Our university laboratory studies how people talk with robots. For its sessions it needs a portable table-top social robot: a head and torso without arms, whose head turns and nods.

1. We build 5 a year ourselves, with a filament printer, a bench drill and hand tools. Other work is bought in, in small lots.
2. Aim for EUR 7,000 per robot, for parts and bought-in work.
3. Software must be able to change the whole facial expression. The face needs real relief, so that its gaze also reads from the side, at 2 m in a room lit to 300 lux.
4. The head turns at least 50 degrees each way at 100 degrees/s, and nods at least 10 degrees each way at 75 degrees/s. It must not drop when the power is cut.
5. The robot sees the user's face, senses in depth the body in front of it, tells where speech comes from, and speaks.
6. The torso holds our 8 inch touch tablet, 196 x 118 x 8 mm, facing the user.
7. It runs on 12 V and takes no more than 100 W at work.
8. In every pose it stays within 660 mm high, 450 mm wide and 400 mm deep. One person carries it: 7 kg at most.
9. With the base held, it withstands 100 N pushed on the screen, 50 N on the crown, and 100 N down on a shoulder.
10. It stands unfixed on a table and does not tip on a 10 degree slope.
11. A finger caught under the chin feels no more than 50 N. One stop control halts the head while the computer runs on.
12. Sessions last two hours, indoors, at up to 30 °C.
13. No cables show, except those plugged in at the back.
14. A student can reach everything in the head with hex keys, without opening the torso.

The designer's answer:

The face decides the head, and the head decides the neck, so I start there.

**A face with relief**

A flat screen is cheap, but it has no nose or brow and its gaze fails from the side. A mechanical face needs perhaps ten more drives; at about EUR 250 each that is over a third of the cost aim. I choose a translucent mask with a picture thrown on it from behind.

The trouble is throw. A pocket projector with a throw ratio of 1.1, stood in portrait, opens only atan(0.5 x 9/16 / 1.1) = 14 degrees each way across the face. A mask 150 mm wide would need 75 / tan 14° = 300 mm of distance, and I want a head shell 233 mm deep. A 0.2x fisheye converter opens the beam to about 72 degrees each way, and the mask's visible edge needs about 70. The lens front then sits only 16 mm ahead of the neck axis. The projector stands in a cradle with a focus slot, the lens in a slit clamp.

**Carrying 50 N on the crown**

I cross the two axes 358 mm above the table, with pan below and tilt above. The crown is 232 mm above the tilt axis, so the 50 N push makes 11.6 N m. Bolting the head to a servo's horn is simplest, but the bus servo I can afford stalls at 4.1 N m. So the servos only drive, and bearings and stops carry.

For tilt, a bracket milled as a U has two trunnions in 6800 bearings, 65 mm apart. A sideways push gives 11.6 / 0.065 = 178 N on each, against a static rating of about 840 N. A push backward runs the head onto two stops, 27 mm below the axis: 11.6 / 0.027 / 2 = 215 N each, which brings each bearing to 240 N. They are steel bushes in polyurethane sleeves, and they meet the pedestals' arches at 14 degrees, 2 past the working limit.

For pan, a hollow spindle runs in two 6805 bearings, 19 mm apart between centres. The crown is 301 mm above their middle, so each takes 50 x 301 / 19 = 790 N, against more than 2.5 kN. A hardened pin in an arc slot ends the travel just past 60 degrees.

The pan servo hangs under the deck on 45 mm spacers and cannot be perfectly in line. An Oldham coupling with an acetal disc passes torque only. Its price is play: 0.07 mm in each slot at 18.5 mm radius, twice, is 0.4 degrees.

**A head that stays up**

I add up the head at 1.3 kg, its centre 29 mm behind and 103 mm above the tilt axis. Looking up 12 degrees, it pulls back with 12.9 N x 50 mm = 0.64 N m. The servo could hold that within its lasting 0.82 N m, but not with the power cut. A brake adds weight and current. An extension spring of 1.95 N/mm does it with neither: looking up it pulls 25.3 N on a 25.4 mm lever, the same 0.64 N m; nodding down, both fall to 0.09. What is left in between, under 0.04, is for the gears to hold. The spring's initial tension is left out, and the gears' hold without power isn't known; both must be settled before release.

For speed, I take the head's inertia as 1.3 x 0.13² = 0.022 kg m². Reaching 90 degrees/s in 0.2 s takes 0.17 N m, and 120 degrees/s in pan takes 0.23 N m. Both are well inside 0.82. I set the current limit to 1.5 N m, which at the chin, 60 mm from the axis, is 25 N.

**Leads through a turning neck**

A slip ring for video and USB is dear, and limited pan does not need one. Seven leads lie in a level loop for pan and rise through the spindle. One feeds the tilt servo; the other six bow behind it, for the nod. The spindle's bore is 18 mm, and 15 inside its nylon liners. The largest plug, micro-HDMI at 6.5 x 11 mm, is 12.8 across its corners and passes. A clamp at each end grips the bundle in a slit rubber sleeve.

**Frame inside, shells outside**

If the shells carried the neck, no joint could be tested until the robot was closed. So a shelf of 3 mm aluminium rests on a ledge in the waist; four posts on it hold a deck, and the deck holds the neck. Chest and back close round this frame.

The shelf also carries the computer, power board, hub, amplifier and servo interface. The tablet sits in the waist behind a 178 x 109 mm window, on foam, under two straps. A depth sensor looks through a slot in the chest, where it stays still while the head turns. Below it a bar holds four microphones, each with its own port and gasket. A chest camera sits beside the slot, another camera behind the brow, and a speaker in each ear pod.

A 60 mm fan on silicone mounts draws air through ten slots in the back of the waist. At 5.3 l/s, two thirds of its rating, 45 W warm the air by 45 / (1.2 x 1005 x 0.0053) = 7 K. The head has its own 40 mm fan.

Feet under the waist itself would give the robot's 60 N of weight a lever of only 0.10 m, and about 10 N at the crown would tip it when nobody holds it. A passing elbow does that. So the waist stands on a base plate, a hexagon of 2.3 mm aluminium, 441 mm wide and 390 deep, with a foot near each corner. Six screws hold it from below. The foot of the window's frame reaches down into the opening in its middle, so the plate adds no height, and the tablet comes out the same way.

**Making five**

There are eleven different plastic pieces that are painted outside. Eleven moulds at even EUR 5,000, spread over a year's five robots, cost EUR 11,000 each, more than the whole aim. They are sintered in PA12 instead, which allows hollow bands and inward bosses without supports. Waist, chest and back lie aslant to fit the chamber. The helmet halves and the rear cover get matt black paint inside.

The mask is PETG, printed on our own machine because its wall must be an even 1.2 mm of opal filament. Cradle, lens clamp and harness clamps are PETG too. Plates are laser cut in 5052, which also bends well; only the pan platform, which is tapped and reamed, is 6061. Posts, stops and the pieces that locate bearings or pass torque are turned or milled, and those that must fit closely have limits of their own.

**Building and opening it**

The waist is fitted out first and screwed to its base plate, then comes the shelf with its boards. The pan axis is built on the deck and lowered onto the posts, and the leads are fed up before the tilt axis goes on. Chest and back follow, then head frame, optics, face and rear cover. For service, four screws free the rear cover and four more, reached from behind, free the face. Face and cover have their own short leads with connectors.

**Check against the list**

- Quantity: met; no piece needs a mould.
- Cost: not costed; parts and bought-in work must first be priced. Projection, sintering, laser-cut plates and the cable loop serve it.
- Face: relief is met. Legibility at 300 lux is to be tested. So is the picture's reach, with 2 degrees to spare; if it falls short, the lens must move back.
- Motion: met, ±60 degrees at 120 degrees/s and ±12 at 90. Staying up without power, on spring and gears with no brake, isn't shown yet.
- Senses and speech: fitted; finding a speaker's direction is to be tested.
- Tablet: met; its pocket is 197 x 119 mm.
- Power: met, 8.1 A x 12 V = 97 W with both servos at their current limit. If that limit failed and both stalled, it would be 11 A.
- Size: met, 592 high, 441 wide and 390 deep. Width and depth are the base plate's; the head stays above it even when fully back.
- Mass: 6.6 kg by my estimate, 0.52 kg of it the base plate; to be weighed.
- Screen, 100 N: met at the straps, where one taking it all sees 81 MPa, or 130 with the push at its middle, against a yield of 193; the tablet's own glass is to be tested.
- Crown, 50 N: not shown. The weakest place is the head frame's ring, at 144 MPa in plain bending and perhaps 180 locally, against a yield of 193. The local figure is a guess, so it must be worked out, and the ring thickened if need be, before I load the first one.
- Shoulder, 100 N: to be tested on the 3 mm shell.
- Slope: met, about 35 degrees, with the centre of mass 0.26 m up and the feet 0.18 m out. But 65 x 0.18 / 0.592 = 20 N at the crown still tips a robot nobody is holding, and 400 mm of depth allows hardly more. So the robot must stand where nobody brushes past, which the laboratory has yet to agree to, and before release it is to be tried with a pull at the crown.
- Finger: 25 N when squeezed steadily, but the blow of the moving head, 0.022 x 1.57² / 2 = 0.027 J, isn't in that. Its peak must be measured, and the nod slowed if it passes 50 N. The chin does pass the collar with only about 4 mm to spare.
- Stop: met; it cuts the servo branch alone.
- Two hours at 30 °C: to be tested, above all in the head.
- Cables: met.
- Access: met for every unit in the head. The tilt servo, in the neck, and the leads that come up from below need the torso opened. Whether that suits the laboratory is still to be asked.

design.py (build123d, millimetres) builds the pieces and their assembly, and ends with product, the parts list, where each made piece names the folder of its shop programs. Its other words: bodies: what moves as one, the first standing still; joins: how the copies of a body hold; joints: a tree, each at 0 in the pose drawn; springs: their two ends; cables: drawn only; order: each copy with the way it comes from, and how far; show: about six seconds of the product at work; yearly: how many are made in a year; spec: the ratings, loads, sizes and flows of such a product; drives: what moves each axis; tolerances: datums, sizes and fits that matter, by piece. Part 1 of 4:

FILE: design.py
"""Rear-projected social robot bust: printed shells round an aluminium frame, with a pan and tilt neck."""

import math
from functools import cache
from itertools import accumulate, pairwise

from build123d import *


# ---------------------------------------------------------------- Axes
NECK_Y = 20  # the pan axis stands this far behind the shoulder seam
TILT_Z = 358  # height of the tilt axis, which crosses the pan axis
PAN_POSE, TILT_POSE = -12, -3
PAN_LIMIT, TILT_LIMIT = 60, 12  # each way; the helmet clears collar and neck in every pose
OVERRUN = 2  # at least this far from a controller's limit to the buffer

# ---------------------------------------------------------------- Skin
WALL, HELMET_WALL, MASK_WALL, POD_WALL = 3, 3.5, 1.2, 2.5
NEST = 20  # waist, chest and back are sintered at this angle, to fit the chamber
PLAY = 0.3  # room round a printed seat
SOLE_Z, BELT_Z = 1, 149  # lower and upper rim of the waist

# Waist: half outlines (x, y) from the back to the front
WAIST_ROWS = [
    (-8, [(0, 117), (52, 113), (100, 94), (134, 56), (146, 12), (134, -29), (117, -60), (107, -87), (101, -107), (90, -116), (52, -117), (0, -117)]),
    (45, [(0, 117), (53, 113), (102, 94), (137, 56), (149, 11), (138, -31), (119, -63), (108, -88), (101, -107), (90, -116), (52, -117), (0, -117)]),
    (75, [(0, 117), (55, 113), (106, 93), (143, 56), (156, 9), (145, -33), (123, -66), (109, -90), (101, -108), (90, -116), (52, -117), (0, -117)]),
    (100, [(0, 117), (58, 112), (112, 93), (152, 55), (166, 6), (154, -36), (129, -68), (111, -91), (101, -108), (90, -116), (52, -117), (0, -117)]),
    (126, [(0, 118), (62, 112), (120, 92), (163, 55), (178, 3), (165, -38), (138, -68), (115, -89), (101, -105), (88, -113), (52, -115), (0, -115)]),
    (149, [(0, 118), (67, 113), (129, 92), (176, 53), (192, 0), (177, -43), (149, -67), (123, -79), (104, -85), (86, -90), (50, -96), (0, -98)]),
    (158, [(0, 118), (69, 113), (133, 92), (181, 52), (197, -1), (182, -44), (153, -67), (126, -77), (105, -82), (86, -86), (50, -92), (0, -94)]),
]
FRAME_W, FRAME_FOOT_Y, FRAME_LEAN, FRAME_TOP_Z, FRAME_R, FRAME_BLEND = 206, -142, 5, 140, 9, 12
WINDOW_W, WINDOW_H, WINDOW_MID = 178, 109, 69.5  # the middle is measured up the leaning face
WAIST_SEAM_Z, WAIST_SEAM, WINDOW_BLEND = 123, (0.6, 0.3), 1  # a fine seam runs round at the window's top: its width and depth; the window's edge is rounded
LINTEL_HOLE, SILL_HOLE = (-26, 136, 4), (-5, 3, 5)  # x, z and diameter above the window; x, diameter and countersink in the sill

# Rows of a shell: height, half width, front, widest line, back
CHEST_ROWS = [
    (140, 192, -98, 0, 118, 2.2), (165, 192, -98, 0, 119, 2.2), (185, 191, -101, 0, 120, 2.2), (210, 188, -107, 0, 120, 2.2),
    (238, 181, -109, 0, 116, 2.2), (264, 169, -102, 0, 108, 2.2), (288, 152, -88, 0, 94, 2.2), (307, 133, -69, 0, 76, 2.2),
    (319, 115, -48, 0, 56, 2.2), (326, 96, -26, 0, 36, 2.2),
]
BELT_BEAD = [(-2, 0.4), (0, 1), (1.5, 1.1), (3, 0.7), (4.5, -0.1), (6, -1.2)]  # round the lower rim of chest and back: height over it, and how far it stands out
SLOT_W, SLOT_H, SLOT_Z, SLOT_BLEND = 96, 26, 183, 2  # for the depth sensor; its mouth is rounded
EYE_X, EYE_Z, EYE_D = -88, 186, 23  # for the chest camera
BAR_W, BAR_H, BAR_Z, BAR_FRONT = 238, 11, 160.5, -100  # microphone bar

# Collar band, from the breast round to the nape: inner edge, foot on the chest, lean of its walls, height of its outer edge
COLLAR_ROWS = [
    ((0, -124, 241), (0, -106, 200), 90, 17), ((16, -124, 245), (34, -105, 201), 90, 17), ((29, -122, 255), (64, -104, 212), 88, 16),
    ((39, -119, 268), (79, -101, 236), 82, 15), ((47, -113, 287), (85, -92, 264), 72, 15), ((53, -103, 306), (88, -79, 287), 60, 15),
    ((57, -90, 327), (92, -62, 304), 48, 17), ((59, -68, 347), (96, -42, 316), 32, 19), ((64, -35, 357), (98, -20, 323), 14, 21),
    ((76, 5, 357), (99, 5, 324), 0, 19), ((71, 51, 352), (87, 56, 311), -16, 17), ((40, 81, 348), (60, 94, 276), -34, 26),
    ((0, 91, 346), (0, 106, 266), -40, 28),
]
COLLAR_SEAM_ROW, COLLAR_BEAD = 9, (1.5, 4)  # a bead runs along the foot: how far it stands out, and its height
# The two steps inside the band: side profiles (y, z), outlines seen from the front (x, z), and the neckline in plan
UPPER_STEP = [(-119, 232), (-118, 255), (-114, 268), (-107, 288), (-98, 307), (-85, 327), (-72, 339), (-56, 349), (-38, 353)]
LOWER_STEP = [(-106, 280), (-93, 303), (-81, 319), (-69, 331), (-55, 343), (-36, 350)]
OUTER_U = [(0, 236), (22, 242), (40, 260), (52, 288), (60, 324), (63, 362)]
INNER_U = [(0, 288), (16, 292), (27, 302), (35, 315), (40, 332), (42, 364)]
NECKLINE, NECKLINE_AT, NECKLINE_LEAN = [(0, 0), (15, 1.5), (28, 7.5), (40, 17), (54, 26), (70, 30)], (0, -69, 331), 20
STEP_BLEND, BIB_SEAM = 1.5, (1, 0.5)  # on the inner step's edge; width and depth of the seam down the middle
WELL_R, WELL_FLOOR_Z = 80, 329  # floor round the neck

NECK_R, NECK_FOOT_R, NECK_TOP = 48, 51, 19  # the neck ends in a ball about the tilt axis

# Head, measured from the tilt axis
HEAD_ROWS = [
    (-12, 44, -58, -8, 32, 2.2), (-2, 53, -64, -8, 50, 2.2), (10, 60, -71, -8, 67, 2.3), (29, 68, -83, -8, 88, 2.4),
    (52, 74, -93, -8, 108, 2.5), (76, 78, -97, -8, 122, 2.5), (113, 81, -98, -8, 134, 2.5), (160, 82, -99, -8, 133, 2.5),
    (180, 80, -98, -8, 124, 2.5), (193, 76, -91, -6, 113, 2.4), (205, 67, -79, -3, 99, 2.3), (218, 51, -58, 2, 77, 2.1),
    (228, 28, -28, 6, 48, 2), (234, 4, 3, 8, 14, 2),
]
MASK_GAP, RIM_BLEND = 1.2, 1.5  # between mask and helmet; on the helmet's edge round the face
MASK_CREASE = (0.8, 0.2)  # a faint ridge from the nose to the chin: its width and height
MASK_SEAM_AT, MASK_SEAM_LEAN, MASK_SEAM = (0, -93, 122), 15, (0.6, 0.2)  # a fine seam across the eyes: its width and depth
FOREHEAD = {160: 3, 180: 7, 193: 7, 205: 6}  # at these rows the mask falls back under the brow peak
BROW_AT, BROW_LEAN, BROW_TIP = (0, -96, 184.5), 28, (6, 5)  # middle of the brow, lean of its rim, half width and height of the point under it
BROW = [(-5, -0.3), (0, 0), (12, 1), (25, 4.5), (45, 14), (58, 23), (69, 28), (90, 33)]  # seen along the rim
FACE_OPENING = [(-108, 205), (-84, 204), (-66, 200), (-52, 193), (-42, 183), (-38, 160), (-42, 115), (-43, 72), (-44, 46), (-53, 25), (-62, 12), (-70, 6), (-82, 3)]  # (y, z)
MASK_EDGE = [(-108, 186), (-88, 187), (-77, 190), (-63, 196), (-47, 196), (-36, 186), (-32, 160), (-35, 115), (-36, 72), (-36, 44), (-45, 21), (-53, 9), (-62, 3), (-82, 0)]  # (y, z)
# The nose's underside slopes enough to print without drooping
NOSE_ROWS = [(71, 14, -91, -86, -78, 2.4), (77, 15, -99, -86, -78, 2.1), (83, 15, -106.5, -86, -78, 1.9), (90, 14, -110, -86, -78, 1.8),
             (103, 12, -105, -86, -78, 1.9), (121, 11, -99, -86, -78, 2.1), (142, 10, -91, -85, -78, 2.4)]
CAMERA_Z, CAMERA_HOLE_D = 196, 12
HEAD_SPLIT = [(0, -30), (0, 22), (60, 48), (60, 250)]  # (y, z): helmet in front, rear cover behind
HEM = [(-54, -14), (-44, -11.5), (-32, -9), (-12, -4.5), (0, -3), (38, 1), (62, 3)]  # (y, z): a land under the helmet
THROAT = (50.5, 55.5)  # half axes of the helmet's opening for the neck
POD_Y, POD_Z, POD_X = 14, 107, 70  # middle of an ear pod, and its seat in the helmet
# Ear pod, from its seat outward: half height, front, widest line, back
POD_ROWS = [(-4, 52, -40, 0, 40, 2.4), (9, 52, -40, 0, 40, 2.4), (17, 50, -39, 0, 39, 2.4), (24, 45, -36, 0, 36, 2.4), (28, 38, -31, 0, 31, 2.3), (31, 26, -21, 0, 21, 2.2), (32, 16, -13, 0, 13, 2)]
POD_BEAD = (2.5, 1.2)  # on the helmet, round a pod's seat: how far it reaches from the pod, and its height
POD_CAP, POD_CAP_Z = (28, 23), 33  # half axes and height of the raised cap
POD_GROOVE_ROWS = [(16.5, 52, -41, 0, 41, 2.4), (17, 48.5, -37.5, 0, 37.5, 2.4), (21.5, 52, -41, 0, 41, 2.4)]  # a groove round the upper half
POD_NOTCH, POD_NOTCH_W, POD_NOTCH_FLOOR = 31, 3, 32.5  # a notch across it: height, width, and its floor from the middle

# ---------------------------------------------------------------- Inside: all of it
SHEET, PLATE, SLAB = 2.28, 3.04, 4.76  # stock aluminium
BEND_R = {SHEET: 2.5, PLATE: 3.2}  # inside radii
CLEAR, WIDE_M3 = {2: 2.4, 2.5: 2.9, 3: 3.4, 4: 4.5}, 4  # clearance holes; wide where the pattern is long
INSERT_L, INSERT_DEEP, INSERT_SHALLOW = {2: 4, 3: 5}, 7.5, 5.4  # heat-set inserts, and the depths of their holes
LUG, BOSS_D, SPIGOT_H = 3, 9, 1.5  # plastic under a screw's head; bosses, whose ends enter the mating shell
TAP_DRILL, M4_THREAD, M4_DRILLED = {3: 2.5, 4: 3.3}, 10, 13  # blind M4 holes
CLINCH_HOLE, TRIPOD_D, TRIPOD_DEEP, TRIPOD_L = {3: 4.2}, 6.35, 5.5, 12.7  # self-clinching nuts and standoffs; 1/4-20 UNC tripod socket, ISO 1222
WAY, WAY_R = (34, 20), 6  # an opening for a grommet, in the shelf
# A harness clamp: its cap shuts on a slit rubber sleeve, whose wall the leads and the seat squeeze from 2.5 to 2; they pack into 8.8 at the torso and 8.6 at the head
GRIP_W, GRIP_L, GRIP_SEAT, GRIP_PITCH, GRIP_CAP = 30, 12, 12.6, 21, 10
GRIP_SLEEVE = (8, 13, -13, 7)  # bore, outside, and its ends from the clamp's middle: the long one eases the bend on the moving side
WASHERS = {4: (4.3, 9, 0.8), TRIPOD_D: (6.4, 18, 1.6)}  # ISO 7089 and ISO 7093: bore, outside, thickness

# Waist
LEDGE_T, LEDGE_OPENING, LEDGE_Y, HAUNCH = 5, (160, 86), 10, (60, 24)
BASE_SPOTS = [(s * x, y) for x, y in ((111, -58), (137, 12), (50, 105)) for s in (1, -1)]  # screws from below hold the waist on its base plate
BASE_CORNERS, BASE_R = [(116, -187), (223.5, 8), (116, 203), (-116, 203), (-223.5, 8), (-116, -187)], 20
BASE_WAY, BASE_WAY_Y = (208, 228), -29  # the opening in the base plate: the foot of the window's frame stands in it, and the tablet comes out by it
FOOT_SPOTS, FOOT_D, FOOT_H = [(s * x, y) for x, y in ((110, -177), (212, 8), (110, 193)) for s in (1, -1)], 10, 3  # under the base plate
BASE_TOP, BASE_STEP_Y = FOOT_H + SHEET, -110  # behind this line the waist ends on the base plate
TABLET, JAMB, PAD_T, PAD_FITTED = (196, 118, 8), 7, 4, 2.7  # the tablet lies behind jambs of this depth, on foam pads squeezed by a third
TABLET_NOTCH, TABLET_NOTCH_X = (22, 7), 81  # over its upper edge, each side: for its plug and for its buttons
RIM_DEPTH = JAMB + TABLET[2] + PAD_FITTED
CLAMP_X, CLAMP_W, CLAMP_PITCH, PAD_L = 60, 16, 128, 96
PANEL, PANEL_Y, PANEL_Z, PANEL_HOLES, PANEL_GRID = (112, 78), 110, 83, (100, 66), (29, 17)
PANEL_SPOTS = {name: (a * PANEL_GRID[0], b * PANEL_GRID[1])
               for name, a, b in (("inlet", -1, -1), ("main", 0, -1), ("stop", 1, -1), ("usb", -1, 1), ("start", 0, 1), ("network", 1, 1))}  # y points down
PANEL_D, PANEL_DEPTH = {"inlet": 20, "stop": 16, "usb": 22, "start": 12, "network": 22}, {"inlet": 22, "main": 17.1, "stop": 26, "usb": 28, "start": 20, "network": 32}
MAIN_CUT = (19, 12.7)
INTAKES, INTAKE_X, INTAKE_Z = 5, 90, 82  # air slots each side of the panel, like those in the back

# Shelf and what stands on it
SHELF_TOP = BELT_Z + PLATE
SHELF_ROW = (0, 188, -94, 0, 114, 2.2)  # 1 inside the chest's wall, which it locates
SHELF_SPOTS = [(s * x, y) for x, y in ((134, -58), (108, 84)) for s in (1, -1)]
BRACKET_X, BRACKET_W, BRACKET_H, BRACKET_L, BRACKET_EYE, BRACKET_YS = 168, 16, 24, 34, 17, (14, 28)
BRACKET_SPOTS = [(s * BRACKET_X, y) for s in (1, -1) for y in BRACKET_YS]
POST_D, POST_L, POST_SPOTS = 12.7, 121, [(s * 68, y) for y in (4, 66) for s in (1, -1)]
REAR_WAY, FRONT_WAY = SHELF_WAYS = [(78, 85), (0, -44)]  # for the supply and the stop button; for the tablet and the computer's service leads
TORSO_FAN, TORSO_FAN_AT, FAN_LIFT = (60, 15, 50), (80, -35), 1  # frame, thickness, hole pitch; rubber mounts hold it off the shelf, which carries the microphones
GRILLE_SLOT, GRILLE_PITCH = 6, 9
SENSOR, SENSOR_FRONT, SENSOR_PITCH = (90, 25, 25), -94, 45  # RealSense D435, with two M3 holes 3 deep in its back
SENSOR_BACK, SENSOR_WALL = SENSOR_FRONT + SENSOR[1], 3.5
EYE_BOARD, EYE_PITCH, EYE_Y, EYE_FRONT = 32, 28, -66, -88  # board camera
BAR_BACK, BAR_FOOT, BAR_FOOT_H, BAR_SPOTS = -74, (82, 18), 9, [(s * 36, -63) for s in (1, -1)]
# The array's board stands behind the bar's front wall. Its capsules are shut cans on its back, and each hears through a hole in the board, a gasket and a port of its own
MIKE_BOARD, MIKE_Y, MIKE_Z, MIKE_PITCH, MIKES, MIKE_CAPSULE = (144, 8), -93, 159.5, 44, 4, (4, 3, 1)
MIKE_XS, MIKE_PORT, MIKE_ACCESS = [(k - (MIKES - 1) / 2) * MIKE_PITCH for k in range(MIKES)], 1.8, 5
GASKET, GASKET_T, GASKET_FITTED, BACKING_T, BACKING_FITTED = (2, 6), 1.5, 1, 5, 3.5  # closed-cell foam, squeezed by a third
COMPUTER, COMPUTER_Y, COMPUTER_HOLES = (115, 111, 32), 53, 95
STANDOFF_L, PCB_T = 10, 1.6
BOARD_Z = BELT_Z + STANDOFF_L
BOARD, BOARD_AT, BOARD_HOLES = (80, 66), (117, 30), (72, 58)
SOCKETS = {"supply": (-23, 25), "stop": (22, 25), "computer": (-25, -25), "torso fan": (-13, -25), "projector": (-3, -25), "fan": (7, -25),
           "amplifier": (17, -25), "hub": (27, -25), "tilt": (34, 15), "pan": (34, 3), "bus": (34, -9)}  # on the power board
MODULES = {"hub": ((-117, 11), (72, 28), 64), "amplifier": ((-117, 39), (72, 22), 64), "interface": ((-113, 60), (56, 16), 48)}  # middle, size, hole pitch
BOARD_SPOTS = [(BOARD_AT[0] + a * BOARD_HOLES[0] / 2, BOARD_AT[1] + b * BOARD_HOLES[1] / 2) for a in (1, -1) for b in (1, -1)]
STANDOFF_SPOTS = BOARD_SPOTS + [(x + s * pitch / 2, y) for (x, y), _, pitch in MODULES.values() for s in (1, -1)]

# Chest, back and collar
SEAM_SPOTS = [(s * x, z) for x, z in ((168, 205), (122, 292)) for s in (1, -1)]
BIB_SPOTS = [(s * x, y, z) for x, y, z in ((24, -96, 266), (72, -62, 296)) for s in (1, -1)]
NAPE_SPOTS = [(s * 40, 80, 290) for s in (1, -1)]
CHEST_TOP, NECK_ROOM_R, NECK_ROOM_Z, NECK_ROOM_LAND = CHEST_ROWS[-1][0], 65, 309, (150, 70.5)
BACK_VENTS, BACK_VENT, BACK_VENT_PITCH, BACK_VENT_Z = 11, (64, 4), 11, 192

# Servo: Dynamixel XM430, with its case holes at 22 x 40 and M2 horn holes on a 16 circle; all are drawn as plain tapped holes
SERVO_W, SERVO_L, SERVO_DEPTH, SERVO_NOSE = 28.5, 46.5, 34, 11.25
SERVO_HOLES = [(a, b) for a in (11, -11) for b in (-8, 32)]
HORN_D, HORN_H, HORN_PCD, HORN_BOSS, HORN_SHAFT, HORN_COLLAR = 20.5, 2, 16, 8, 10, 13
HORN_PILOT, HORN_HOLE = 8.05, 2.2  # for the horn's boss, and for its eight screws
HORN_BITE, PAN_HORN_SCREW, TILT_HORN_SCREW = 1.7, 6, 10  # the horn is a disc that takes 2 of a screw at most; the screws' lengths

# Pan axis: two 6805 bearings (25 x 37 x 7) round a hollow spindle
DECK_Z = SHELF_TOP + POST_L
DECK_TOP, DECK, DECK_Y = DECK_Z + PLATE, (156, 82), 35
BEARING_ID, BEARING_OD, BEARING_W, BEARING_RACE = 25, 37, 7, 28.8
SPACER_L, SPACER_ID, SPACER_OD, END_PLAY = 12, 33, 36.9, 0.2
INNER_SPACER, INNER_COLLAR = (25.1, 28.5), (32.5, 6)  # between the inner rings; its collar centres it in the outer spacer until the spindle enters
STACK = 2 * BEARING_W + SPACER_L
HOUSING_D, HOUSING_H, HOUSING_SPIGOT, HOUSING_LIP, LIP_BORE, HOUSING_PCD = 63, 30, 42, 2.5, 35, 52
BORE_GROOVE, SHAFT_GROOVE = (39, 1.6), (23.9, 1.3)  # DIN 472 for 37, DIN 471 for 25
SPINDLE_BORE, SPINDLE_END_D, SPINDLE_TAIL, SHOULDER_D = 18, 24.8, 15, 27
FLANGE_D, FLANGE_Z, FLANGE_T, FLANGE_PCD, PILOT_D, PILOT_H = 44, 32, 5.5, 35, 24, 2
CROSS_SCREW_Z, TAIL_FLATS, TAIL_FLAT_L, LEAD_IN = -10, 23.4, 10, 0.5
LINER_BORE, LINER_L, LINER_FLANGE = 15, 8, (22, 1.5)
HANGER_L, HANGER_SPOTS = 45, [(s * 38, y) for y in (-16, 8) for s in (1, -1)]
PAN_SERVO_Z = DECK_Z - HANGER_L - SHEET
# An Oldham coupling passes torque only: two dogs of a hub on the horn, and two of a coupler on the spindle, slide in the crossed slots of an acetal disc
HUB_FOOT, HUB_SEAT, HUB_H = 2.5, PAN_HORN_SCREW - HORN_BITE, 6.5
DOG_W, DOG_H, DOG_BORE = 5.93, 4, 22.5
DISC_T, DISC_SLOT, DISC_SLOT_R, FLOAT = 4, 6, 9, 1  # the slots run out from this radius; the spindle may sink by the float, or rise by as much
COUPLER_Z = PAN_SERVO_Z + HORN_H + HUB_H + DISC_T + FLOAT
COUPLER_D, COUPLER_BORE, COUPLER_H, COUPLER_WINDOW_Y, COUPLER_WINDOW = 37, 24.85, 33, 3, (3, 20)
COUPLER_SEAT, COUPLER_SCREW_Z = DECK_TOP - SPINDLE_TAIL - COUPLER_Z, DECK_TOP + CROSS_SCREW_Z - COUPLER_Z
PLATFORM_Z = DECK_TOP + FLANGE_Z + FLANGE_T
PLATFORM_TOP, PLATFORM_R, COVER_SCREW_R = PLATFORM_Z + SLAB, 60, 56
HARNESS_Z, LOOP_W, LOOP_Y = DECK_TOP - SPINDLE_TAIL - 12, 92, -76  # the service loop lies level, in front of the coupler
CLIP_W, CLIP_T, CLIP_HEAD, CLIP_Y = 24, 11, 9, -14
CLIP_SPOTS = [(LOOP_W - CLIP_T / 2, CLIP_Y + s * 6) for s in (1, -1)]
PIN_D, PIN_BORE, PAN_PIN_R, PAN_PIN_L, PAN_PIN_DEEP, BUFFER_D, BUFFER_L = 4, 3.97, 27.5, 20, 8, 7, 5.5  # the stop: a hardened pin, pressed in

# Tilt axis: the bracket's two trunnions run in 6800 bearings (10 x 19 x 5) in two pedestals; the servo only drives
AXIS_H, SERVO_X = TILT_Z - PLATFORM_TOP, SERVO_DEPTH / 2
LEG_X, LEG_T, LEG_W, WEB_TOP, WEB_T = 20, 5, 34, 35, 5
LEG_OUT, LEG_SKIM, LEG_ROOT, LEG_STEP = LEG_X + LEG_T, 0.5, 2.286, 9  # the legs' outer faces are finished last, up to a step by the web; a blend at their roots
WEB_SPOTS = [(a, b) for a in (14, -14) for b in (10, -10)]
TILT_ID, TILT_OD, TILT_W, TILT_RACE, TILT_SEAT = 10, 19, 5, 12.9, 18.99
NOSE_D, NOSE_LEAD_IN, LEG_BORE, TRUNNION_FLANGE, TRUNNION_PCD, TRUNNION_SHOULDER = 19.97, 0.3, 20, (34, SERVO_X + HORN_H + TILT_HORN_SCREW - HORN_BITE - LEG_OUT), 27, 11.6
PEDESTAL_X, PEDESTAL_T, PEDESTAL_W, PEDESTAL_H, PEDESTAL_R, PEDESTAL_BLEND, PEDESTAL_BORE, PEDESTAL_PITCH = 30, 8, 43, 25.5, 13, 3.5, 16.5, 34
STOP_R, STOP_BUSH, STOP_FLANGE, STOP_BUFFER_D, TAIL_R = 27, (4.3, 7, 13), (14, 3), 12, 7  # a stop on each leg: a flanged steel bush in a polyurethane sleeve, which swings in the arch under the bearing
ARCH_W, ARCH_H, ARCH_R = 25.1, 20.5, 5  # the sleeve meets it an overrun past the limit
GUIDE_L, GUIDE_PLAY = 8, 0.1  # two pins stand in each arch and set the pedestals in line
PEDESTAL_SPOTS, GUIDE_SPOTS = ([(a * (PEDESTAL_X + PEDESTAL_T / 2), b * pitch / 2) for a in (1, -1) for b in (1, -1)] for pitch in (PEDESTAL_PITCH, ARCH_W - PIN_D - GUIDE_PLAY))
TRUNNION_STEPS = [x - SERVO_X - HORN_H for x in (LEG_OUT, LEG_OUT + TRUNNION_FLANGE[1], PEDESTAL_X, PEDESTAL_X + TILT_W + 1)]  # from the horn: flange, its face, shoulder, end
CHEEK_Y, CHEEK_OVER, CHEEK_HOLE, CHEEK_LUG_H = (-37, -23), 15, 3.2, 18  # the cheek holds the servo's tail; its holes are wide, so that the horn sets the servo's place
EAR_T, EAR_BLEND, EAR_RELIEF_R = 3, 4, 10  # the idler leg's ear for the balance spring
SPRING_X = EAR_T / 2 - LEG_OUT
CHEEK_SPAN, CHEEK_SPOTS = (SPRING_X - SHEET / 2, SERVO_X + SHEET), [(x, sum(CHEEK_Y) / 2) for x in (5, -11)]
SPRING_TOP, SPRING_FOOT, SPRING_HOLE, SPRING_EAR_R = (-26, 12), (-30, -25.5), 2.5, 4  # (y, z) from the axis: the balance spring's eyes, in the idler leg and in the cheek's lug
SPRING_WIRE, SPRING_D, SPRING_SHANK = 1, 7.5, 1.6

# Head
FOOT_TOP, FOOT_W, FOOT_FRONT, FOOT_WAY_Y, FOOT_WAY_D, BULKHEAD_Y = WEB_TOP + PLATE, 92, -17, 24, 16, 52
GRIP_BLOCK, GRIP_SPOTS = 17, [(s * GRIP_PITCH / 2, FOOT_WAY_Y + 12.5) for s in (1, -1)]  # the harness clamp's block, behind the way for the leads
BULKHEAD = [(48, 64), (64, 67), (64, 92), (55, 110), (55, 165), (48, 190), (35, 208)]  # half outline (x, z)
BULKHEAD_WINDOW = [(24, 60), (24, 82), (42, 100), (42, 162), (36, 184), (22, 194)]
BULKHEAD_SPOTS = [(s * x, z) for x, z in ((58, 84), (28, 201)) for s in (1, -1)]
CONNECTOR_X, CONNECTOR_Z, CONNECTORS, CONNECTOR_ENDS = 42, 77, {"face": (14, 8), "fan": (7, 8)}, (-7, 18)  # in the ring: their cut-outs, and their ends from its back
COVER_Y, COVER_SPOTS = HEAD_SPLIT[-1][0], [(s * x, z) for x, z in ((55, 58), (63, 152)) for s in (1, -1)]
COVER_RELIEF_Y = (75, 88)  # from here the screws' wells lie open to the side
MASK_Y, MASK_SPOTS = -30, [(s * x, z) for x, z in ((54, 40), (67, 172)) for s in (1, -1)]
CAMERA_Y, CAMERA_PITCH = -73, 22
DOWEL_D, DOWEL_HOLE, DOWEL_L, DOWEL_SPOTS = 3, 3.3, 12, [(-30, 218), (35, 222), (-59, -5)]  # two in the crown, one in the chin
POD_PITCH, SPEAKER_D, SPEAKER_Z, SPEAKER_PITCH = 60, 40, 17, 52
SPEAKER_PLUG, PLUG_HOLE = (-15, 0, -25), 13  # from the speaker's face: its plug reaches into the helmet
LENS_Z, LENS_D, LENS_BELL, LENS_FRONT = 100, 37, 52, -16  # 37 mm converter mount
PROJECTOR, PROJECTOR_Y, PROJECTOR_Z, PROJECTOR_SCREW = (28, 82, 95), 24, 76, (66, 116)
SADDLE_Y, SADDLE_W, SADDLE_H, SADDLE_PITCH = (4.5, 21.5), 62, 40, 53
CRADLE_WALL = 6.6  # with the washer, it leaves 4.5 of the screw for the tripod socket
SADDLE_DROP = LENS_Z - FOOT_TOP - SADDLE_H
RING_Y, RING_W, RING_SLIT, RING_EARS, RING_SCREW_Z, NUT_SEAT = 11, 13, 1.5, 14, 25, 2  # the lens clamp
CRADLE_SPOTS = [(s * 34, y) for s in (1, -1) for y in (-6, 34)]
HEAD_FAN, FAN_AT, FAN_RISE = (40, 10, 32), (0, 85, 196), 55  # frame, thickness, hole pitch; it blows up and back, above the projector

UP, DOWN, FORE, AFT, PLUS_X, MINUS_X = (0, 0, 1), (0, 0, -1), (0, -1, 0), (0, 1, 0), (1, 0, 0), (-1, 0, 0)
SIDES, ALL, CUT, KEEP = (1, -1), (-400, 400), Mode.SUBTRACT, Mode.INTERSECT
ON_BASE, UNDER_TOP = (Align.CENTER, Align.CENTER, Align.MIN), (Align.CENTER, Align.CENTER, Align.MAX)
AXIS = Pos(0, NECK_Y, 0)
NECK = AXIS * Rot(0, 0, PAN_POSE)
HEAD = NECK * Pos(0, 0, TILT_Z) * Rot(TILT_POSE, 0, 0)
WINDOW = Pos(0, FRAME_FOOT_Y, SOLE_Z) * Rot(90 - FRAME_LEAN, 0, 0) * Pos(0, WINDOW_MID, 0)  # z out of the screen
REAR_PANEL = Plane((0, PANEL_Y, PANEL_Z), PLUS_X, AFT).location
PODS = [Plane((s * POD_X, POD_Y, POD_Z), UP, (s, 0, 0)).location for s in SIDES]
TORSO_GRIP = Plane((LOOP_W, CLIP_Y, HARNESS_Z - DECK_Z), DOWN, AFT).location  # a harness clamp's middle, from the deck: z along the leads, y away from the cap
HEAD_GRIP = Pos(0, FOOT_WAY_Y, FOOT_TOP + GRIP_L / 2)
FAN_MOUTH = Pos(FAN_AT) * Rot(FAN_RISE - 90, 0, 0)  # z out of the head


def facing(way, points):
    """Places whose z axes point that way: a screw's head, or an insert's mouth."""
    return [Plane(point, z_dir=way).location for point in points]


def circle_of(count, diameter, first=0):
    return [(diameter / 2 * math.cos(a := math.radians(first + 360 * k / count)), diameter / 2 * math.sin(a)) for k in range(count)]


def corners_of(width, height):
    return [(a * width / 2, b * height / 2) for a in SIDES for b in SIDES]


def level(spots, z):
    return [(x, y, z) for x, y in spots]


def upright(spots, y):
    return [(x, y, z) for x, z in spots]


def lifted(places, by):
    return [place * Pos(0, 0, by) for place in places]


# Mouths of the inserts in each printed piece
SHELF_SEATS, BRACKET_SEATS = facing(UP, level(SHELF_SPOTS, BELT_Z)), facing(UP, level(BRACKET_SPOTS, BELT_Z))
CLAMP_SEATS = [WINDOW * place for place in facing(DOWN, level(corners_of(2 * CLAMP_X, CLAMP_PITCH), -RIM_DEPTH))]
PANEL_SEATS = [REAR_PANEL * Pos(x, y) for x, y in corners_of(*PANEL_HOLES)]
BASE_SEATS = facing(DOWN, level(BASE_SPOTS, BASE_TOP))
WAIST_SEATS = SHELF_SEATS + BRACKET_SEATS + CLAMP_SEATS + PANEL_SEATS + BASE_SEATS
SEAM_SEATS = facing(AFT, upright(SEAM_SPOTS, SPIGOT_H))
CHEST_SEATS = facing(AFT, [(s * BRACKET_X, 0, SHELF_TOP + BRACKET_EYE) for s in SIDES])
BIB_SEATS, NAPE_SEATS = facing(AFT, BIB_SPOTS), facing(FORE, NAPE_SPOTS)
BULKHEAD_SEATS, COVER_SEATS = facing(AFT, upright(BULKHEAD_SPOTS, BULKHEAD_Y)), facing(AFT, upright(COVER_SPOTS, COVER_Y + SPIGOT_H))
MASK_SEATS = facing(AFT, upright(MASK_SPOTS, MASK_Y))
CAMERA_SEATS = facing(AFT, [(s * CAMERA_PITCH / 2, CAMERA_Y, CAMERA_Z) for s in SIDES])
POD_SEATS = facing(DOWN, [(0, s * POD_PITCH / 2, 0) for s in SIDES])
SPEAKER_SEATS = facing(DOWN, [(s * SPEAKER_PITCH / 2, 0, SPEAKER_Z) for s in SIDES])
SADDLE_SEATS = facing(UP, [(s * SADDLE_PITCH / 2, RING_Y, LENS_Z - SADDLE_DROP) for s in SIDES])
FAN_SEATS, CLIP_SEATS = [FAN_MOUTH * place for place in facing(DOWN, level(corners_of(HEAD_FAN[2], HEAD_FAN[2]), 0))], facing(UP, level(CLIP_SPOTS, 0))
BAR_SEATS, MIKE_SEATS = facing(DOWN, level(BAR_SPOTS, SHELF_TOP)), facing(AFT, [(s * MIKE_PITCH, MIKE_Y, MIKE_Z) for s in SIDES])
GASKET_SEATS = facing(AFT, [(x, MIKE_Y, MIKE_Z) for x in MIKE_XS])
CAP_SEATS, BLOCK_SEATS = facing(FORE, [(s * GRIP_PITCH / 2, 0, 0) for s in SIDES]), facing(DOWN, level(GRIP_SPOTS, FOOT_TOP))
EYE_SEATS = facing(AFT, [(EYE_X + s * EYE_PITCH / 2, EYE_Y, EYE_Z + s * EYE_PITCH / 2) for s in SIDES])
SENSOR_SEATS = facing(AFT, [(s * SENSOR_PITCH / 2, SENSOR_BACK, SLOT_Z) for s in SIDES])
TORSO_FAN_SPOTS = [(TORSO_FAN_AT[0] + x, TORSO_FAN_AT[1] + y) for x, y in corners_of(TORSO_FAN[2], TORSO_FAN[2])]
HORN_SPOTS, FLANGE_SPOTS, HOUSING_SPOTS = circle_of(8, HORN_PCD, 22.5), circle_of(4, FLANGE_PCD, 45), circle_of(4, HOUSING_PCD, 45)
NECK_COVER_SPOTS, TRUNNION_SPOTS = circle_of(3, 2 * COVER_SCREW_R, 90), circle_of(4, TRUNNION_PCD, 45)


# ---------------------------------------------------------------- Lofted bodies
def oval(z, half, front, mid, back, n, count=28):
    """Points round one row, from the back by way of +x."""
    points = []
    for k in range(count):
        s, c = math.sin(math.pi * (2 * k + 1) / count), math.cos(math.pi * (2 * k + 1) / count)
        r = (abs(s) ** n + abs(c) ** n) ** (-1 / n)
        points.append(Vector(half * r * s, mid + r * c * (back - mid if c > 0 else mid - front), z))
    return points


def both_sides(half):
    """An open outline that starts on the centre line, with its mirror image before it."""
    return [(-a, *rest) for a, *rest in half[:0:-1]] + list(half)


def even(rings, count):
    """Rings at even steps, on smooth curves through the given ones."""
    steps = [sum((q - p).length for p, q in zip(a, b)) / len(a) for a, b in pairwise(rings)]
    rates = [[(q - p) / h for p, q in zip(a, b)] for (a, b), h in zip(pairwise(rings), steps)]
    slopes = [rates[0], *([(p * g + q * h) / (g + h) for p, q in zip(a, b)] for (a, b), (h, g) in zip(pairwise(rates), pairwise(steps))), rates[-1]]
    out = []
    for i in range(count):
        s, k = i * sum(steps) / (count - 1), 0
        while k < len(steps) - 1 and s > steps[k]:
            s, k = s - steps[k], k + 1
        t, h = s / steps[k], steps[k]
        out.append([a * ((1 + 2 * t) * (1 - t) ** 2) + p * (t * (1 - t) ** 2 * h) + b * (t * t * (3 - 2 * t)) + q * (t * t * (t - 1) * h)
                    for a, b, p, q in zip(rings[k], rings[k + 1], slopes[k], slopes[k + 1])])
    return out


def lofted(rings, inset=0, count=16):
    """A smooth solid through rings of points; inset moves its skin inward."""
    rings, skin = even(rings, count), []
    for k, ring in enumerate(rings):
        below, above = rings[max(k - 1, 0)], rings[min(k + 1, count - 1)]
        ring = [p - (above[i] - below[i]).cross(ring[(i + 1) % len(ring)] - ring[i - 1]).normalized() * inset for i, p in enumerate(ring)]
        if k in (0, count - 1):
            ring = [Vector(p.X, p.Y, sum(q.Z for q in ring) / len(ring)) for p in ring]
        skin.append(ring)
    middle = rings[count // 2]
    run = [0, *accumulate((b - a).length for a, b in pairwise([*middle, middle[0]]))]
    return Solid.make_loft([Wire([Edge.make_spline(ring, periodic=True, parameters=[s / run[-1] for s in run])]) for ring in skin])


@cache
def waist_body(inset=0):
    return lofted([[Vector(x, y, z) for x, y in half] + [Vector(-x, y, z) for x, y in half[-2:0:-1]] for z, half in WAIST_ROWS], inset, 14)


@cache
def chest_body(inset=0):
    return lofted([oval(*row) for row in CHEST_ROWS], inset)


def torso_half(side):
    """The solid chest (side -1) or back (side 1), with the bead round its rim."""
    _, half, front, mid, back, n = CHEST_ROWS[0]
    bead = Solid.make_loft([Wire([Edge.make_spline(oval(BELT_Z + z, half + out, front - out, mid, back + out, n), periodic=True)]) for z, out in BELT_BEAD])
    kept = block(ALL, (0, side * ALL[1]), (BELT_Z, ALL[1]))
    return (chest_body() & kept) + (bead & kept)


@cache
def head_body(inset=0):
    return lofted([oval(*row) for row in HEAD_ROWS], inset, 24)


@cache
def face_body(inset=0):
    rows = [(z, half, front + FOREHEAD.get(z, 0), *rest) for z, half, front, *rest in HEAD_ROWS]
    return lofted([oval(*row) for row in rows], HELMET_WALL + MASK_GAP + inset, 24)


@cache
def nose_body(inset=0):
    return lofted([oval(*row, 16) for row in NOSE_ROWS], inset, 14)


@cache
def pod_body(inset=0):
    return lofted([oval(*row) for row in POD_ROWS], inset, 10)


def collar_section(edge, foot, lean, height, side, inset):
    """A cut across the band: an upright inner wall, and a back that rolls over to the bead at its foot."""
    edge, foot = (Vector(side * x, y, z) for x, y, z in (edge, foot))
    up = Vector(0, -math.sin(math.radians(lean)), math.cos(math.radians(lean)))
    across = (edge - foot - up * (edge - foot).dot(up)).normalized()
    corner = foot + up * height
    slope = (edge - corner).normalized()
    sunk = up * (inset / slope.dot(across))
    edge, corner = edge - slope * (2.5 * inset) - sunk, corner + slope * inset - sunk
    root, heel, lip = foot - up * (8 + inset) + across * inset, edge - up * 52, edge - slope * 2
    out, top = across * -COLLAR_BEAD[0], foot + up * COLLAR_BEAD[1]
    bead = [] if inset else [Edge.make_bezier(root + out, top + out, top + out * 1.3, top)]
    return Wire([*bead, Edge.make_bezier(top if bead else root, corner, corner, corner, (corner + lip) / 2 + up * 3, lip), Edge.make_bezier(lip, edge, edge - up * 2),
                 Edge.make_line(edge - up * 2, heel), Edge.make_line(heel, root + out if bead else root)])


@cache
def collar_band(front, inset=0):
    """The front or the back of the band, which runs one row past the shoulder seam."""
    rows = COLLAR_ROWS[:COLLAR_SEAM_ROW + 2] if front else COLLAR_ROWS[:COLLAR_SEAM_ROW - 2:-1]
    return Solid.make_loft([collar_section(*row, -1, inset) for row in rows[:0:-1]] + [collar_section(*row, 1, inset) for row in rows])


def prism(plane, curve, corners, start, end):
    """A solid from start to end along the plane's normal: a spline through curve, closed by lines through corners."""
    with BuildPart() as solid:
        with BuildSketch(plane.offset(start)):
            with BuildLine():
                if curve:
                    Spline(*curve)
                Polyline(*curve[-1:], *corners, (curve or corners)[0])
            make_face()
        extrude(amount=end - start, dir=plane.z_dir)
    return solid.part


def block(x, y, z):
    """A box between three pairs of limits."""
    return Solid.make_box(*(max(v) - min(v) for v in (x, y, z)), Plane((min(x), min(y), min(z))))


def rod(at, way, d, length):
    """A cylinder that starts at a point."""
    return Solid.make_cylinder(d / 2, length, Plane(at, z_dir=way))


def rods(places, d, depth, over=0):
    """At each place, a cylinder that goes in by depth and stands out by over."""
    return [place * rod((0, 0, over), DOWN, d, depth + over) for place in places]


def insert_holes(places, size=3):
    return rods(places, size + 1, INSERT_DEEP)


def ribs(places, d, depth):
    """At each place, a boss that a web ties outward to the shell's wall."""
    spots = [place.position for place in places]
    return [block((p.X - math.copysign(d / 2, p.X), math.copysign(ALL[1], p.X)), (p.Y, p.Y - depth), (p.Z - d / 2, p.Z + d / 2)) for p in spots]


def neck_room(front):
    """What the turning neck needs: its flange below the collar's floor, its tube above."""
    rooms = []
    for radius, top in ((NECK_ROOM_R, CHEST_TOP + 1), (NECK_FOOT_R + 1.5, WELL_FLOOR_Z + 40)):
        with BuildPart() as room:
            with BuildSketch(Plane.XY.offset(NECK_ROOM_Z)):
                with Locations((0, NECK_Y)):
                    Circle(radius)
                if not front:  # open toward the seam, so that the rear shells slide on
                    Rectangle(2 * radius, 2 * NECK_Y)
            extrude(amount=top - NECK_ROOM_Z)
        rooms.append(room.part)
    return rooms


# ---------------------------------------------------------------- Printed shells of the torso
def nested(shell):
    """As it lies in the sintering chamber."""
    with BuildPart() as part:
        add(shell, rotation=(0, 0, NEST))
    return part.part


def waist_seam(body):
    """A shallow ring that follows the skin."""
    (width, depth), plane = WAIST_SEAM, Plane.XY.offset(WAIST_SEAM_Z)
    skin = plane.to_local_coords(section(body, plane, mode=Mode.PRIVATE))
    with BuildPart() as seam:
        with BuildSketch(plane):
            Rectangle(2 * ALL[1], 2 * ALL[1])
            add(scale(skin, 1 - depth / skin.bounding_box().max.X, mode=Mode.PRIVATE), mode=CUT)
        extrude(amount=width / 2, both=True)
    return seam.part


def make_waist():
    lean = (FRAME_TOP_Z - SOLE_Z) * math.tan(math.radians(FRAME_LEAN))
    frame_back, roof = -80, CLAMP_PITCH / 2 + 5
    with BuildPart() as frame:
        add(prism(Plane.YZ, [], [(FRAME_FOOT_Y, SOLE_Z), (FRAME_FOOT_Y + lean, FRAME_TOP_Z), (frame_back, FRAME_TOP_Z), (frame_back, SOLE_Z)], -FRAME_W / 2, FRAME_W / 2))
        fillet([e for e in frame.edges() if e.center().Y < frame_back - 1 and e.center().Z > SOLE_Z + 1], FRAME_R)
    with BuildPart() as funnel:  # leaves a ledge for the shelf, which thickens toward the wall
        for z, grown in ((SOLE_Z - 20, HAUNCH[0]), (BELT_Z - LEDGE_T - HAUNCH[1], HAUNCH[0]), (BELT_Z - LEDGE_T, 0), (BELT_Z + 20, 0)):
            with BuildSketch(Plane.XY.offset(z)):
                with Locations((0, LEDGE_Y)):
                    Ellipse(LEDGE_OPENING[0] + grown, LEDGE_OPENING[1] + grown)
        loft(ruled=True)
        with BuildSketch(Plane.XY.offset(BELT_Z + 10)):  # notches for the shelf's rear grommet and the fan's mounts
            with Locations((REAR_WAY[0], REAR_WAY[1] - 10)):
                RectangleRounded(WAY[0] + 5, WAY[1] + 25, WAY_R + 2.5)
            with Locations(TORSO_FAN_AT):
                RectangleRounded(TORSO_FAN[0], TORSO_FAN[0], 5)
        extrude(amount=-60)
    with BuildPart() as room:
        add(waist_body(WALL))
        add(funnel.part, mode=KEEP)
        add(rods(SHELF_SEATS + BRACKET_SEATS, BOSS_D + 1, INSERT_DEEP + 2), mode=CUT)
        add(WINDOW * block(ALL, ALL, (0, -RIM_DEPTH - 2)), mode=CUT)
        with BuildSketch(Plane(WINDOW).offset(-RIM_DEPTH)):
            with Locations((0, -10)):
                RectangleRounded(FRAME_W - 2 * WALL, 2 * (roof + 10), FRAME_R - WALL)
        extrude(amount=-40)
        add(REAR_PANEL * block((-PANEL[0] / 2 - WALL, PANEL[0] / 2 + WALL), (-PANEL[1] / 2 - WALL, PANEL[1] / 2 + WALL), (-INSERT_DEEP - 2, 20)), mode=CUT)
        add(rods(BASE_SEATS, 2 * BOSS_D, INSERT_DEEP + 2, 10), mode=CUT)
    with BuildPart() as waist:
        add(waist_body())
        add(block(ALL, ALL, (SOLE_Z, ALL[1])), mode=KEEP)
        add(frame.part)
        fillet([e for e in waist.edges().filter_by(GeomType.BSPLINE) if SOLE_Z + 1 < e.center().Z < FRAME_TOP_Z + 1 and e.center().Y < frame_back], FRAME_BLEND)
        add(block(ALL, ALL, (BELT_Z, ALL[1])), mode=CUT)
        seam = waist_seam(waist.part)
        with BuildSketch(Plane(WINDOW)):
            Rectangle(WINDOW_W, WINDOW_H)
        extrude(amount=-JAMB - 1, mode=CUT)
        fillet(waist.faces().filter_by(Plane(WINDOW)).sort_by(Axis.Y)[0].inner_wires()[0].edges(), WINDOW_BLEND)
        add(seam, mode=CUT)
        add(room.part, mode=CUT)
        with BuildSketch(Plane(WINDOW).offset(-JAMB)):  # the tablet's pocket
            RectangleRounded(TABLET[0] + 1, TABLET[1] + 1, 5)
            with Locations([(s * TABLET_NOTCH_X, TABLET[1] / 2) for s in SIDES]):
                RectangleRounded(TABLET_NOTCH[0], 2 * TABLET_NOTCH[1], 2)
        extrude(amount=JAMB - RIM_DEPTH - 1, mode=CUT)
        with BuildSketch(Plane(REAR_PANEL)):
            RectangleRounded(PANEL[0] + 1, PANEL[1] + 1, 4)
        extrude(amount=20, mode=CUT)
        with BuildSketch(Plane(REAR_PANEL)):
            RectangleRounded(PANEL_HOLES[0] - BOSS_D - 1, PANEL_HOLES[1], 3)
        extrude(amount=-20, mode=CUT)
        with BuildSketch(Plane.XZ.offset(-70)):  # the torso's air comes in here
            with Locations([(s * INTAKE_X, INTAKE_Z) for s in SIDES]), GridLocations(BACK_VENT_PITCH, 0, INTAKES, 1):
                SlotOverall(*BACK_VENT, rotation=90)
        extrude(amount=-50, mode=CUT)
        with Locations(WINDOW * Plane((SILL_HOLE[0], -WINDOW_H / 2, -JAMB / 2), z_dir=AFT).location):
            CounterSinkHole(SILL_HOLE[1] / 2, SILL_HOLE[2] / 2, 20, 90)
        add(block(ALL, (BASE_STEP_Y, ALL[1]), (SOLE_Z - 10, BASE_TOP)), mode=CUT)  # room for the base plate
        add([rod((LINTEL_HOLE[0], FRAME_FOOT_Y, LINTEL_HOLE[1]), AFT, LINTEL_HOLE[2], 22),
             *insert_holes(WAIST_SEATS)], mode=CUT)
    return nested(waist.part)


def collar_seats(seats):
    """Bosses inside a shell, and the pockets and holes in them that take the collar's spigots."""
    return rods(seats, BOSS_D + 6, 30, LUG), rods(seats, BOSS_D + 2 * PLAY, 30) + rods(seats, CLEAR[3], 1, LUG + 1)

def make_chest():
    bosses, pockets = collar_seats(BIB_SEATS)
    front = Plane.XZ.offset
    with BuildPart() as room:
        add(chest_body(WALL))
        add(bosses + ribs(lifted(SEAM_SEATS, -SPIGOT_H) + CHEST_SEATS, BOSS_D + 3, 12), mode=CUT)
        add(block((-BAR_W / 2 - 4, BAR_W / 2 + 4), (ALL[0], BAR_BACK - 1), (SHELF_TOP + 0.5, BAR_Z + BAR_H / 2 + WALL)), mode=CUT)
        with BuildSketch(front(86)):
            with Locations((0, SLOT_Z)):
                SlotOverall(SLOT_W + 4, SLOT_H + 6)
            with Locations((EYE_X, EYE_Z)):
                Circle(EYE_D / 2 + 4)
        extrude(amount=40, mode=CUT)
    with BuildPart() as slot:
        for y, wider, higher in ((85, -4, 0), (-SENSOR_FRONT, -4, 0), (107, 6, 3)):  # it opens out from the sensor's face
            with BuildSketch(front(y)):
                with Locations((0, SLOT_Z)):
                    SlotOverall(SLOT_W + wider, SLOT_H + higher)
        loft(ruled=True)
    with BuildPart() as chest:
        add(torso_half(-1))
        add(slot.part, mode=CUT)
        fillet([e for e in chest.edges(Select.NEW) if e.center().Y < SENSOR_FRONT], SLOT_BLEND)
        add(room.part, mode=CUT)
        add(rods(SEAM_SEATS, BOSS_D - 1, SPIGOT_H + 1))
        add([rod((EYE_X, -80, EYE_Z), FORE, EYE_D, 30), block((-BAR_W / 2 - 0.6, BAR_W / 2 + 0.6), (ALL[0], 0), (BAR_Z - BAR_H / 2 - 0.6, BAR_Z + BAR_H / 2 + 0.6))], mode=CUT)
        add(Solid.make_cone(EYE_D / 2 - 3, EYE_D / 2 + 7, 10, Plane((EYE_X, -86, EYE_Z - 1), z_dir=(-0.28, -1, -0.1))), mode=CUT)  # countersink, square to the skin
        add([*pockets, *insert_holes(SEAM_SEATS + CHEST_SEATS), neck_room(True)[0]], mode=CUT)
    return nested(chest.part)


def screw_wells(seats, hole):
    """Tubes inside a rear shell, and in them the sockets for the spigots, the holes and the counterbores"""
    return rods(seats, BOSS_D + 3, SPIGOT_H + 1, 90), rods(seats, BOSS_D + hole - 4, SPIGOT_H + 1) + rods(seats, hole, 0, LUG) + rods(lifted(seats, LUG), 6.5, 0, 90)


def make_back():
    bosses, pockets = collar_seats(NAPE_SEATS)
    tubes, wells = screw_wells(SEAM_SEATS, WIDE_M3)
    with BuildPart() as room:
        add(chest_body(WALL))
        add(bosses + tubes + ribs(lifted(SEAM_SEATS, 6), 2 * WALL, 9), mode=CUT)
    with BuildPart() as back:
        add(torso_half(1))
        add(room.part, mode=CUT)
        with BuildSketch(Plane.XZ.offset(-90)):  # vents
            with Locations((0, BACK_VENT_Z)), GridLocations(BACK_VENT_PITCH, 0, BACK_VENTS, 1):
                SlotOverall(*BACK_VENT, rotation=90)
        extrude(amount=-40, mode=CUT)
        add([*pockets, *wells, neck_room(False)[0]], mode=CUT)
        with BuildSketch(Plane.XY.offset(NECK_ROOM_Z + 1)):  # takes the feather edge off the neck's opening
            Ellipse(*NECK_ROOM_LAND)
            with Locations((0, NECK_Y)):
                Circle(NECK_ROOM_R - 0.5, mode=KEEP)
        extrude(amount=-6, mode=CUT)
    return nested(back.part)


def collar_half(front, seats, steps=()):
    """Front or back of the collar: a hollow band on the chest's skin, with the floor round the neck and spigots for its screws."""
    with BuildPart() as hollow:
        add(collar_band(front, WALL))
        add([*rods(seats, BOSS_D, 60), rod((0, NECK_Y, CHEST_TOP - 14), UP, 2 * (NECK_ROOM_R + WALL), 40)], mode=CUT)
    half = block(ALL, (0, ALL[0] if front else ALL[1]), ALL)
    with BuildPart() as middle:
        add([*steps, rod((0, NECK_Y, CHEST_TOP - 14), UP, 2 * WELL_R, WELL_FLOOR_Z - CHEST_TOP + 14)])
        add(half, mode=KEEP)
    with BuildPart() as collar:
        add(collar_band(front))
        add(half, mode=KEEP)
        add(middle.part)
        add(chest_body(-PLAY), mode=CUT)
        add(hollow.part, mode=CUT)
        add(rods(seats, BOSS_D - 0.4, 16))
        add(neck_room(front), mode=CUT)
        add(insert_holes(seats), mode=CUT)
    return collar.part


def bib_seam(profile, low):
    """A fine groove down the middle of one step."""
    width, depth = BIB_SEAM
    with BuildPart() as seam:
        add(Pos(0, depth, 0) * prism(Plane.YZ, profile, [(profile[-1][0], 370), (-140, 370), (-140, profile[0][1])], -width / 2, width / 2))
        add(block(ALL, ALL, (low + 1, ALL[1])), mode=KEEP)
    return seam.part


def make_bib():
    with BuildPart() as lower:
        add(prism(Plane.XZ, both_sides(INNER_U), [], 0, 150))
        add(prism(Plane.YZ, LOWER_STEP, [(LOWER_STEP[-1][0], 370), (-140, 370), (-140, LOWER_STEP[0][1])], -60, 60), mode=KEEP)
    with BuildPart() as neckline:
        add(Pos(NECKLINE_AT) * Rot(NECKLINE_LEAN, 0, 0) * prism(Plane.XY, both_sides(NECKLINE), [(NECKLINE[-1][0], 80), (-NECKLINE[-1][0], 80)], -40, 40))
        add(block(ALL, ALL, (WELL_FLOOR_Z, ALL[1])), mode=KEEP)
    with BuildPart() as steps:
        add(prism(Plane.YZ, UPPER_STEP, [(UPPER_STEP[-1][0], UPPER_STEP[0][1])], -80, 80))
        add(prism(Plane.XZ, both_sides(OUTER_U), [], 0, 150), mode=KEEP)
        add(lower.part, mode=CUT)
        fillet(steps.edges(Select.NEW).sort_by(SortBy.LENGTH)[-1], STEP_BLEND)
        add(neckline.part, mode=CUT)
        for profile, low in ((UPPER_STEP, OUTER_U[0][1]), (LOWER_STEP, INNER_U[0][1])):
            add(bib_seam(profile, low), mode=CUT)
        add([block((s * 48, s * 66), (-78, 0), (290, CHEST_TOP)) for s in SIDES])  # ties the steps to the band
    return collar_half(True, BIB_SEATS, [steps.part])


def make_nape():
    return collar_half(False, NAPE_SEATS)


def make_neck_cover():
    """A tube that flares to its flange and ends in a ball; z = 0 on the platform."""
    centre, wall, rim = TILT_Z - PLATFORM_TOP, 2.5, PLATFORM_R + 2.5
    at = lambda r, z: (math.sqrt(r * r - z * z), centre + z)
    with BuildPart() as cover:
        with BuildSketch(Plane.XZ):
            with BuildLine():
                Polyline((NECK_FOOT_R - wall, 0), (PLATFORM_R + PLAY, 0), (PLATFORM_R + PLAY, -2), (rim, -2), (rim, LUG), (NECK_FOOT_R, LUG))
                for r, foot in ((NECK_R, (NECK_FOOT_R, LUG)), (NECK_R - wall, (NECK_FOOT_R - wall, 0))):
                    TangentArc((r, centre), foot, tangent=(0, -1))
                    TangentArc((r, centre), at(r, NECK_TOP), tangent=(0, 1))
                Line(at(NECK_R, NECK_TOP), at(NECK_R - wall, NECK_TOP))
            make_face()
            fillet(vertices().group_by(Axis.Y)[-1], 1)  # the leads pass this rim
        revolve(axis=Axis.Z)
        with Locations(*NECK_COVER_SPOTS):
            Hole(CLEAR[3] / 2)
    return cover.part


# ---------------------------------------------------------------- Printed shells of the head
def head_shell(body, room):
    with BuildPart() as shell:
        add(body)
        add(room, mode=CUT)
        with BuildSketch(Plane.XY.offset(-20)):
            Ellipse(*THROAT)
        extrude(amount=42, mode=CUT)
        add(prism(Plane.YZ, HEM, [(HEM[-1][0], -20), (HEM[0][0], -20)], -80, 80), mode=CUT)
    return shell.part


def helmet_side():
    return prism(Plane.YZ, [], [*HEAD_SPLIT, (-150, HEAD_SPLIT[-1][1]), (-150, HEAD_SPLIT[0][1])], -100, 100)


def pod_seat(grown, start):
    _, half, front, mid, back, n = POD_ROWS[0]
    with BuildPart() as seat:
        with BuildSketch(Plane.XY.offset(start)):
            with BuildLine():
                Spline(*oval(0, half + grown, front - grown, mid, back + grown, n), periodic=True)
            make_face()
        extrude(amount=30, dir=UP)
    return PODS[0] * seat.part


@cache
def make_helmet_left():
    """The half on +x, which is the robot's left."""
    low, high = BULKHEAD_SEATS[0], BULKHEAD_SEATS[2]
    mask_lugs, cover_seats = lifted(MASK_SEATS[::2], LUG), COVER_SEATS[::2]
    with BuildPart() as room:
        add(head_body(HELMET_WALL))
        add([pod_seat(0.6 + LUG, -LUG), *rods(CAMERA_SEATS[:1], 7, 30)], mode=CUT)
        add(ribs([low], BOSS_D, 10) + ribs(mask_lugs, 8, LUG) + ribs(lifted(cover_seats, -SPIGOT_H), BOSS_D, 10), mode=CUT)
        add([block((high.position.X - BOSS_D / 2, high.position.X + BOSS_D / 2), (BULKHEAD_Y - 10, BULKHEAD_Y), (high.position.Z - BOSS_D / 2, ALL[1])),
             *[block((-1, DOWEL_L / 2 + 3), (y - 5, y + 5), (z - math.copysign(3.5, z), math.copysign(ALL[1], z))) for y, z in DOWEL_SPOTS]], mode=CUT)
    with BuildPart() as opening:
        add(prism(Plane.YZ, FACE_OPENING, [(-130, FACE_OPENING[-1][1]), (-130, FACE_OPENING[0][1])], -100, 100))
        add(Pos(BROW_AT) * Rot(-BROW_LEAN, 0, 0) * prism(Plane.XZ, BROW, [(BROW[-1][0], -250), (BROW[0][0], -250)], -200, 60), mode=KEEP)
    with BuildPart() as bead:
        add(head_body(-POD_BEAD[1]))
        add(pod_seat(POD_BEAD[0], 0), mode=KEEP)
        add(head_body(1), mode=CUT)
    with BuildPart() as body:
        add(head_body())
        add(block((0, ALL[1]), ALL, ALL), mode=KEEP)
        add(opening.part, mode=CUT)
        fillet(body.edges(Select.NEW).sort_by(Axis.X)[-2:], RIM_BLEND)
    with BuildPart() as half:
        add(head_shell(body.part, room.part))
        add(bead.part)
        add(helmet_side(), mode=KEEP)
        add(Pos(BROW_AT) * prism(Plane.XZ, [], [(0, -BROW_TIP[1]), (1, -BROW_TIP[1]), (BROW_TIP[0], 0.5), (0, 0.5)], -4.5, -1.5))
        add(rods(cover_seats, BOSS_D - 1, SPIGOT_H + 1))
        add([pod_seat(0.6, 0), rod((0, CAMERA_Y, CAMERA_Z), FORE, CAMERA_HOLE_D, 30)], mode=CUT)
        add([*insert_holes([low, high, *cover_seats]), *insert_holes(CAMERA_SEATS[:1], 2), *rods(mask_lugs, CLEAR[2], LUG),
             *rods([PODS[0] * seat for seat in POD_SEATS], CLEAR[3], 1, LUG + 1), PODS[0] * rod((*SPEAKER_PLUG[:2], 1), DOWN, PLUG_HOLE, LUG + 2),
             *[rod((0, y, z), PLUS_X, DOWEL_HOLE, DOWEL_L / 2 + 1) for y, z in DOWEL_SPOTS]], mode=CUT)
    return half.part


def make_helmet_right():
    with BuildPart() as half:
        add(make_helmet_left())
        mirror(about=Plane.YZ, mode=Mode.REPLACE)
    return half.part


def make_rear_cover():
    """The back of the head, with the fan's duct and vents"""
    tubes, wells = screw_wells(COVER_SEATS, CLEAR[3] + 0.2)
    with BuildPart() as room:
        add(head_body(HELMET_WALL))
        add(tubes + ribs(lifted(COVER_SEATS, 6), 2 * WALL, 9), mode=CUT)
        add([*rods(FAN_SEATS, BOSS_D - 1, 20), FAN_MOUTH * sleeve(HEAD_FAN[0] - 4, HEAD_FAN[0] + 1, 0, 20)], mode=CUT)
    with BuildPart() as cover:
        add(head_shell(head_body(), room.part))
        add(helmet_side(), mode=CUT)
        with BuildSketch(Plane(FAN_MOUTH).offset(1)):
            for row, length in ((-2, 20), (-1, 30), (0, 33), (1, 30), (2, 20)):
                with Locations((0, 6 * row)):
                    SlotOverall(length, 3.5)
        extrude(amount=20, mode=CUT)
        with BuildSketch(Plane((0, 102, 73), PLUS_X, (0, 2, -1))):  # square to the wall
            with GridLocations(0, 7, 1, 3):
                SlotOverall(50, 3.5)
        extrude(amount=30, mode=CUT)
        add([*wells, *insert_holes(FAN_SEATS)], mode=CUT)
        add([block((s * x, s * ALL[1]), (y, ALL[1]), (z - 3, z + 3)) for (x, z), y in zip(COVER_SPOTS[::2], COVER_RELIEF_Y) for s in SIDES], mode=CUT)
    return cover.part
